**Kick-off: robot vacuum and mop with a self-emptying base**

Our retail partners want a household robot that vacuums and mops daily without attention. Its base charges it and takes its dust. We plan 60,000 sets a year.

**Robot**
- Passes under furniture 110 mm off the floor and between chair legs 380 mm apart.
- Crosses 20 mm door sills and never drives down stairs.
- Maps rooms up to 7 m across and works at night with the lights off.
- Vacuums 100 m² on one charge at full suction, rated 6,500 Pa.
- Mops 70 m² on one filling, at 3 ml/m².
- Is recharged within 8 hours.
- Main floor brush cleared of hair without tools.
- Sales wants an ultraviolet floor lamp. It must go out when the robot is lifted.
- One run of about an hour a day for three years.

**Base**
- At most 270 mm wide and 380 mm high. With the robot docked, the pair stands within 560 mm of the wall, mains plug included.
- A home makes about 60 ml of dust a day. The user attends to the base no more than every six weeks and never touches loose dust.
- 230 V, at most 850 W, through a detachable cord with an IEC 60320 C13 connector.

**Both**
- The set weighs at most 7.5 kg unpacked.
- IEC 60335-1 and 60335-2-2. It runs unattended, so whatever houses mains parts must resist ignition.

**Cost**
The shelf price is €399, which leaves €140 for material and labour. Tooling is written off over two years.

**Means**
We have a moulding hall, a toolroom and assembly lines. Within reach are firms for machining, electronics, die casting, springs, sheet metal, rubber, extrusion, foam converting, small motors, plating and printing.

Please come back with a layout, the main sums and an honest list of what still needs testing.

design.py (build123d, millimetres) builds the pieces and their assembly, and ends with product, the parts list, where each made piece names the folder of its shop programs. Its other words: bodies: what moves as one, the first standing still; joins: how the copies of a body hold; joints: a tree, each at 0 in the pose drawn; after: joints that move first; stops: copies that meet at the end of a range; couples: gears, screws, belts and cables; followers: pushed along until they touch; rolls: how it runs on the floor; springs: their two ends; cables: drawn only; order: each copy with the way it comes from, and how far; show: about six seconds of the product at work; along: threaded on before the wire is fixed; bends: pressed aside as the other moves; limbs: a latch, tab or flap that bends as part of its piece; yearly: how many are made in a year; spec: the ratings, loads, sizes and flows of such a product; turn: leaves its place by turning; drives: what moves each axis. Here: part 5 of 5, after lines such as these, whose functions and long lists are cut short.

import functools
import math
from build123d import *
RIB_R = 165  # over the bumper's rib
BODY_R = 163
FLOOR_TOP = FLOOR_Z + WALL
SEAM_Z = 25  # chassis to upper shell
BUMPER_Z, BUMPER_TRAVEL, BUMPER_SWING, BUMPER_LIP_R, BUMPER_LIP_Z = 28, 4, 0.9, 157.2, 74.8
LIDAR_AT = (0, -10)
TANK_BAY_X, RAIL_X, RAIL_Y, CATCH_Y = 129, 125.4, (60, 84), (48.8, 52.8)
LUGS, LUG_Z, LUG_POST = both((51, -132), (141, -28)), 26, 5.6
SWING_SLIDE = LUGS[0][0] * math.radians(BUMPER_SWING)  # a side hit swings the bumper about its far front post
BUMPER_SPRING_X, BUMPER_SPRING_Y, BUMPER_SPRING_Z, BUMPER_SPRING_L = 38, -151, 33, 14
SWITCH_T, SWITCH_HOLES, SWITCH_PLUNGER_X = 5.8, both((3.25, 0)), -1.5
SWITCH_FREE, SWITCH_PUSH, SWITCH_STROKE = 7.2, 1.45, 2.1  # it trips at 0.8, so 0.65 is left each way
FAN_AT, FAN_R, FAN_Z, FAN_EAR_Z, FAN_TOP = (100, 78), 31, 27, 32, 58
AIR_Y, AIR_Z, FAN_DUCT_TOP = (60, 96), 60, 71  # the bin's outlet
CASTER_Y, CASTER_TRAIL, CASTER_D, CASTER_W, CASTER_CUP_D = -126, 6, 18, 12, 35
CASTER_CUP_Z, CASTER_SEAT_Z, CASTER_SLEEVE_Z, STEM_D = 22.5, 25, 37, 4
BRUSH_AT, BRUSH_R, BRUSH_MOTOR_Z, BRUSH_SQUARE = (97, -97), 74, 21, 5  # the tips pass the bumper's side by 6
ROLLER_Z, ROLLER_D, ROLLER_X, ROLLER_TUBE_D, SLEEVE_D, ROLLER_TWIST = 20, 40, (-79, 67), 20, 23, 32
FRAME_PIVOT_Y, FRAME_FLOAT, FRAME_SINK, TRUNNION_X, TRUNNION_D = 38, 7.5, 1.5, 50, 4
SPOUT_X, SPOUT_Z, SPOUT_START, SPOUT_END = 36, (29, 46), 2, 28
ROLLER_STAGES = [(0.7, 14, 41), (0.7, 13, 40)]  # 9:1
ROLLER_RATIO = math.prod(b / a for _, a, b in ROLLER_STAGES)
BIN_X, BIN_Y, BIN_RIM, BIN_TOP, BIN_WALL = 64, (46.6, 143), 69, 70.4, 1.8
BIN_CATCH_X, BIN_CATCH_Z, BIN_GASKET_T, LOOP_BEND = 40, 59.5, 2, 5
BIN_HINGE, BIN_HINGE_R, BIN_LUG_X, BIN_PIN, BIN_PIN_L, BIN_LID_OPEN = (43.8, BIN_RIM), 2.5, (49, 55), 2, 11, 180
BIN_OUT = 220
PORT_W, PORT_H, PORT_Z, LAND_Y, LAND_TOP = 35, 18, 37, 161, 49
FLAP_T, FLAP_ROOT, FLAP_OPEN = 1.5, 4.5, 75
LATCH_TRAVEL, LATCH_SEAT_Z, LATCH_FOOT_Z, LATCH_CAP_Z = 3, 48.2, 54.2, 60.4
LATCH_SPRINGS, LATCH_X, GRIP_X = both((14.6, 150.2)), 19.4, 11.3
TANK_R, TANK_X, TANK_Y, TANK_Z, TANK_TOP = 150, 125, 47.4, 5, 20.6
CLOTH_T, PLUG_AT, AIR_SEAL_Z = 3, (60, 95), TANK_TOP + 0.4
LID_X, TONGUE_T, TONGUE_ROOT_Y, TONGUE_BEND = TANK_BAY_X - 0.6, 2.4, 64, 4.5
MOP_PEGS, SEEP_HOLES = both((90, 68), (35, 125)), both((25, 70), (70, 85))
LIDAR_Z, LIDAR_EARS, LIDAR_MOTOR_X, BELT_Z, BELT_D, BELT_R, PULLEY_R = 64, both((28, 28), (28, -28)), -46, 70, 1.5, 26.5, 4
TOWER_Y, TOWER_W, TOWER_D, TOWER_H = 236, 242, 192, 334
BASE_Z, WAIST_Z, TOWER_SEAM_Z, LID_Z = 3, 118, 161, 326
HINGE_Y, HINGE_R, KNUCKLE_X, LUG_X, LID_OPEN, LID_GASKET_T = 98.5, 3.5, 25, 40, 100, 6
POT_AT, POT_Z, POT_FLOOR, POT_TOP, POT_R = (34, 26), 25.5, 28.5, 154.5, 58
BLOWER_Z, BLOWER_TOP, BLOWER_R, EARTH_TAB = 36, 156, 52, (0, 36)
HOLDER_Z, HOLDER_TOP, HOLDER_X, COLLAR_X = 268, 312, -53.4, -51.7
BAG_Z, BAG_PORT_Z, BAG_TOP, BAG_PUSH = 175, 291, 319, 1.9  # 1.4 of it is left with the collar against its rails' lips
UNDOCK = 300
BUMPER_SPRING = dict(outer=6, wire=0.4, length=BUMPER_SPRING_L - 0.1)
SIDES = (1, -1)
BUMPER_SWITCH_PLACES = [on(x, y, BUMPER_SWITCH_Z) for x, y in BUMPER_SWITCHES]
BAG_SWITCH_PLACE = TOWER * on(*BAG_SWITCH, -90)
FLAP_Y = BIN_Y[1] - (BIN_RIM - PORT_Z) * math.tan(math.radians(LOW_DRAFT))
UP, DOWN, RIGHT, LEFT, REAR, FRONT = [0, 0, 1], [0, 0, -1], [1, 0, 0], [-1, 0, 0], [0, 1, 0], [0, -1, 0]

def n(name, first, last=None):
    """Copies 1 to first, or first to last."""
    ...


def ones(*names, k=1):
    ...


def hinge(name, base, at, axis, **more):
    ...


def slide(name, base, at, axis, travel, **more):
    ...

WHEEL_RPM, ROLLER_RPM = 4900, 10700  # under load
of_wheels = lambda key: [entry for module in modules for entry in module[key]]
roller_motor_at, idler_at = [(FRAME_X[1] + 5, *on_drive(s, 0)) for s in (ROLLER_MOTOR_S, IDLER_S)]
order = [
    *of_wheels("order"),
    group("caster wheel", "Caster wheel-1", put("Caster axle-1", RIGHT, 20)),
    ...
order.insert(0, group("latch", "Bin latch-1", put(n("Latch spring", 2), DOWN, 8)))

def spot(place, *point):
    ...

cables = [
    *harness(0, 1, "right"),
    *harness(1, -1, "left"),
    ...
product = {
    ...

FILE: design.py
    "joins": [
        *of_wheels("joins"),
        *[[*ones(a, b), how] for a, b, how in (
            ("Top plate", "Upper shell", "glue"), ("Key panel", "Upper shell", "glue"), ("Cap disc", "Turret cap", "glue"), ("Bumper band", "Bumper", "glue"),
            ("Speaker", "Chassis", "glue"), ("Obstacle sensor", "Chassis", "glue"), ("Battery pad", "Chassis", "glue"),
            ("Air hose", "Pump", "press"), ("Air hose", "Chassis", "press"), ("Caster stem", "Caster cup", "press"), ("Caster axle", "Caster cup", "snap"),
            ("Roller pinion", "Roller motor shaft", "press"), ("Idler pin", "Roller gearcase", "press"), ("Roller bush", "Roller gearcase", "press"),
            ("Roller blades", "Roller tube", "press"), ("Roller drive end", "Roller tube", "glue"), ("Roller idle end", "Roller tube", "glue"), ("Roller pin", "Roller idle end", "press"),
            ("Roller guard", "Roller frame", "snap"), ("Guard lip", "Roller guard", "glue"), ("Bellows", "Mouth plate", "glue"), ("Mouth gasket", "Mouth plate", "glue"),
            ("Fan duct lid", "Fan duct", "weld"), ("Fan gasket", "Fan duct", "glue"),
            ("Bin tail", "Bin", "weld"), ("Bin gasket", "Bin lid", "glue"),
            ("Bin flap", "Bin", "glue"),  # along its top strip only, so that it hangs as a valve
            ("Tank lid", "Tank", "weld"), ("Tank plug", "Tank lid", "press"), ("Air seal", "Tank lid", "glue"), ("Mop plate", "Tank", "glue"),
            ("Mop cloth", "Mop plate", "glue"),  # hook-and-loop, so that it peels off for washing
            ("Beacon window", "Fascia", "glue"), ("Nozzle", "Fascia", "press"), ("Nozzle seal", "Nozzle", "glue"), ("Riser gasket", "Dust duct", "glue"), ("Mains inlet", "Lower shell", "snap"),
            ("Light guide", "Tower shell", "glue"), ("Status lamp", "Light guide", "glue"), ("Bag holder", "Bag chamber", "glue"), ("Bag seal", "Bag holder", "glue"),
            ("Motor filter", "Bag chamber", "press"), ("Exhaust filter", "Blower pot", "press"), ("Lid gasket", "Tower lid", "glue"), ("Hinge pin", "Tower shell", "press"),
        )],
        *[[copy, "Chassis-1", "glue"] for copy in n("Cliff sensor", 4) + n("UV window", 2)],
        *[[copy, host, "glue"] for copy, host in zip(n("Lid magnet", 4), 2 * ["Tower shell-1"] + 2 * ["Tower lid-1"])],
        *[[copy, "Upper shell-1", "glue"] for copy in n("Homing receiver", 2)],
        *[[copy, "Roller blades-1", "glue"] for copy in n("Bristle row", 4)],
        *[[copy, f"Brush hub-{k // 3 + 1}", "glue"] for k, copy in enumerate(n("Bristle tuft", 6))],
        *[[copy, "Tower base-1", "glue"] for copy in n("Foot", 4)],
        *[[copy, "Bin-1", "press"] for copy in n("Bin lid pin", 2)],
        *[[copy, host, "press"] for copy, host in zip(n("Grommet", 4), ["Bag chamber-1"] + 3 * ["Blower pot-1"])],
    ],  # fmt: skip
    "joints": [
        *of_wheels("joints"),
        hinge("caster", "robot", (0, CASTER_Y, CASTER_SEAT_Z + 6), UP),
        hinge("caster wheel", "caster", (0, CASTER_Y + CASTER_TRAIL, CASTER_D / 2), RIGHT),
        hinge("right brush", "robot", (*BRUSH_AT, FLOOR_TOP + 2), DOWN),
        hinge("left brush", "robot", (-BRUSH_AT[0], BRUSH_AT[1], FLOOR_TOP + 2), UP),
        hinge("roller frame", "robot", (0, FRAME_PIVOT_Y, ROLLER_Z), LEFT, range=[-FRAME_SINK, FRAME_FLOAT], holds_by="load", lifted=True),  # it floats on the floor
        hinge("roller", "roller frame", (0, 0, ROLLER_Z), RIGHT),
        hinge("roller idler", "roller frame", idler_at, RIGHT),
        hinge("roller rotor", "roller frame", roller_motor_at, RIGHT),
        hinge("lidar", "robot", (*LIDAR_AT, LIDAR_Z), UP),
        hinge("lidar rotor", "robot", (LIDAR_AT[0] + LIDAR_MOTOR_X, LIDAR_AT[1], LIDAR_Z), UP),
        hinge("fan", "robot", (*FAN_AT, FAN_Z + 8), UP),
        # Hit from ahead, the bumper slides and frees both switches; hit from a side, it swings and frees the switch of that side
        {**slide("bumper", "robot", (0, LUGS[0][1], LUG_Z + 1), REAR, BUMPER_TRAVEL), "type": "turn-slide", "about": UP,
         "range": {"slide": [0, BUMPER_TRAVEL], "turn": [-BUMPER_SWING, BUMPER_SWING]}, "after": {"bumper.slide": round(SWING_SLIDE, 2)}},
        *[slide(f"{name} bumper switch", "robot", spot(place, SWITCH_PLUNGER_X, SWITCH_FREE - 2, SWITCH_T / 2), REAR, SWITCH_PUSH) for name, place in zip(("right", "left"), BUMPER_SWITCH_PLACES)],
        slide("bin", "robot", (0, 95, PORT_Z), REAR, BIN_OUT, comes_out=True, after={"bin latch": LATCH_TRAVEL, "dock": UNDOCK}),
        slide("bin latch", "bin", (0, BIN_Y[1] + 1.6, BIN_TOP), DOWN, LATCH_TRAVEL),
        hinge("bin lid", "bin", (0, *BIN_HINGE), RIGHT, range=[0, BIN_LID_OPEN], after={"dock": UNDOCK, "bin latch": LATCH_TRAVEL, "bin": BIN_OUT, "right loop": LOOP_BEND, "left loop": LOOP_BEND}),
        # No finger bends the tank's catches: their ramps let go at a pull of about 35 N
        slide("tank", "robot", (0, sum(RAIL_Y) / 2, TANK_TOP), REAR, 120, comes_out=True, after={"right catch": TONGUE_BEND, "left catch": TONGUE_BEND, "dock": UNDOCK}),
        slide("dock", "robot", (0, BODY_R, PORT_Z), REAR, UNDOCK, comes_out=True),  # the tower stands on the floor, and the robot drives off it
        hinge("lid", "dock", (0, TOWER_Y + HINGE_Y, LID_Z), LEFT, range=[0, LID_OPEN]),
        slide("bag", "dock", (COLLAR_X + 1, TOWER_Y, BAG_PORT_Z), UP, TOWER_H - BAG_Z, comes_out=True, holds_by="hand", after={"lid": LID_OPEN}),  # lifted out by its collar
        slide("bag switch", "dock", spot(BAG_SWITCH_PLACE, SWITCH_PLUNGER_X, SWITCH_FREE - 2, SWITCH_T / 2), RIGHT, BAG_PUSH),
        hinge("blower", "dock", (POT_AT[0], TOWER_Y + POT_AT[1], BLOWER_Z + 10), UP),
    ],

    "limbs": [
        *[{"name": f"{name} catch", "of": "Tank lid-1", "box": [[side * LID_X - 2.9, CATCH_Y[0], TANK_TOP - 0.5], [side * LID_X + 2.9, TONGUE_ROOT_Y, SEAM_Z]],
           "at": [side * (LID_X - TONGUE_T / 2), TONGUE_ROOT_Y, TANK_TOP + 1], "axis": [0, 0, -side], "range": [0, TONGUE_BEND]} for side, name in zip(SIDES, ("right", "left"))],
        *[{"name": f"{name} loop", "of": "Bin lid-1", "box": [[side * BIN_CATCH_X - 5.5, BIN_Y[1] - 0.2, BIN_CATCH_Z - 2.5], [side * BIN_CATCH_X + 5.5, BIN_Y[1] + 2, BIN_TOP - 0.1]],
           "at": [side * BIN_CATCH_X, BIN_Y[1] + 0.85, BIN_TOP], "axis": RIGHT, "range": [0, LOOP_BEND]} for side, name in zip(SIDES, ("right", "left"))],
        # The robot's fan sucks the flap shut, and the tower's blower draws it open
        {"name": "flap", "of": "Bin flap-1", "box": [[-PORT_W / 2, -FLAP_ROOT, -1], [PORT_W / 2, PORT_H / 2, FLAP_T + 1]], "at": [0, FLAP_Y + FLAP_T / 2, PORT_Z + FLAP_ROOT], "axis": RIGHT, "range": [0, FLAP_OPEN]},
    ],
    "stops": [
        *of_wheels("stops"),
        *[{"joint": "bumper.slide", "at": at, "between": ones("Bumper strip", "Chassis")} for at in (0, BUMPER_TRAVEL)],
        *[{"joint": "bin lid", "at": at, "between": ones(piece, "Bin")} for at, piece in ((0, "Bin gasket"), (BIN_LID_OPEN, "Bin lid"))],
        *[{"joint": "bin latch", "at": at, "between": ones("Bin latch", "Bin tail")} for at in (0, LATCH_TRAVEL)],
        {"joint": "bag", "at": 0, "between": ones("Bag collar", "Bag holder")},
        {"joint": "roller frame", "at": -FRAME_SINK, "between": ones("Roller frame", "Chassis")},
        {"joint": "roller frame", "at": FRAME_FLOAT, "between": ones("Roller frame", "Upper shell")},
        *[{"joint": "lid", "at": at, "between": ones("Tower lid", "Tower shell")} for at in (0, LID_OPEN)],
    ],
    "couples": [
        *of_wheels("couples"),
        {"follows": "roller idler", "drive": "roller", "ratio": -ROLLER_STAGES[1][2] / ROLLER_STAGES[1][1], "between": ones("Roller idler", "Roller gear")},
        {"follows": "roller rotor", "drive": "roller idler", "ratio": -ROLLER_STAGES[0][2] / ROLLER_STAGES[0][1], "between": ones("Roller pinion", "Roller idler")},
        {"follows": "lidar rotor", "drive": "lidar", "between": ones("Lidar pulley", "Lidar head"), "belt": "Lidar belt-1"},
    ],
    "followers": [
        *of_wheels("followers"),
        *[{"joint": f"{name} bumper switch", "between": [f"Bumper switch plunger-{k}", "Bumper strip-1"], "toward": 1} for k, name in ((1, "right"), (2, "left"))],
        {"joint": "bag switch", "between": ones("Bag switch plunger", "Bag collar"), "toward": 1},
    ],
    "springs": [
        *of_wheels("springs"),
        *[{"copy": f"Bumper spring-{k}", "from": ["bumper", [side * BUMPER_SPRING_X, BUMPER_SPRING_Y, BUMPER_SPRING_Z]], "to": ["robot", [side * BUMPER_SPRING_X, BUMPER_SPRING_Y + BUMPER_SPRING["length"], BUMPER_SPRING_Z]]} for k, side in enumerate(SIDES, 1)],
        *[{"copy": f"Latch spring-{k}", "from": ["bin", [*at, LATCH_SEAT_Z]], "to": ["bin latch", [*at, LATCH_CAP_Z]]} for k, at in enumerate(LATCH_SPRINGS, 1)],
    ],
    "bends": [ones("Bellows", "Roller frame"), *[ones("Dock contact", "Robot contact", k=k) for k in (1, 2)]],
    "rolls": {"along": FRONT, "wheels": [["right wheel", "Tyre-1"], ["left wheel", "Tyre-2"], ["caster wheel", "Caster wheel-1"]]},
    "drives": [
        *of_wheels("drives"),
        {"joint": "roller", "by": ones("Roller motor", "Roller motor shaft"), "rated": 0.05, "peak": 0.16, "speed": round(6 * ROLLER_RPM / ROLLER_RATIO)},
        *[{"joint": f"{name} brush", "by": ones("Brush gearmotor", "Brush shaft", k=k), "rated": 0.02, "peak": 0.08, "speed": 960} for k, name in ((1, "right"), (2, "left"))],
        {"joint": "lidar", "by": ones("Lidar base", "Lidar pulley"), "rated": 0.004, "peak": 0.012, "speed": 1800},
        {"joint": "fan", "by": ones("Fan", "Fan impeller"), "rated": 0.008, "peak": 0.02, "speed": 108000},
        {"joint": "blower", "by": ones("Blower", "Blower rotor"), "rated": 0.15, "peak": 0.4, "speed": 180000},
    ],
    "cables": cables,
    "order": order,
    "show": [
        {"move": {"roll": UNDOCK, "dock": UNDOCK, "roller": 1440, "right brush": 720, "left brush": 720, "lidar": 720, "fan": 2160}, "seconds": 2.4},
        {"move": {"bumper.slide": BUMPER_TRAVEL, "roller frame": FRAME_FLOAT}, "seconds": 0.3},
        {"move": {"bumper.slide": round(SWING_SLIDE, 2), "bumper.turn": BUMPER_SWING, "roller frame": 0}, "seconds": 0.3},
        {"move": {"bumper.slide": 0, "bumper.turn": 0}, "seconds": 0.2},
        {"move": {"roll": 0, "dock": 0, "roller": 2880, "right brush": 1440, "left brush": 1440, "lidar": 1440, "fan": 4320}, "seconds": 2},
        {"move": {"blower": 2160, "flap": FLAP_OPEN}, "seconds": 0.6},
        {"move": {"lid": LID_OPEN, "flap": 0}, "seconds": 1},
    ],
    "spec": {
        "size": [2 * RIB_R, None, TOWER_H],
        "grams": 6300,
        "volts": 230,
        "watts": 850,
        "flows": [
            {"of": "air", "bar": 0.065, "in": [0, SPOUT_END, sum(SPOUT_Z) / 2], "out": [0, BIN_Y[0] + 20, PORT_Z], "bore": 10},
            {"of": "air", "bar": 0.065, "in": [BIN_X - 6, FAN_AT[1], AIR_Z + 5], "out": [*FAN_AT, FAN_TOP - 2], "bore": 8},
            {"of": "air", "bar": 0.15, "in": [0, BIN_Y[1] + 16, PORT_Z], "out": [0, TOWER_Y, BAG_PORT_Z], "bore": 13},
            {"of": "water", "bar": 0.02, "in": [*PLUG_AT, TANK_TOP - 6], "out": [*SEEP_HOLES[0], TANK_Z + 0.9], "bore": 1},
        ],
    },
}
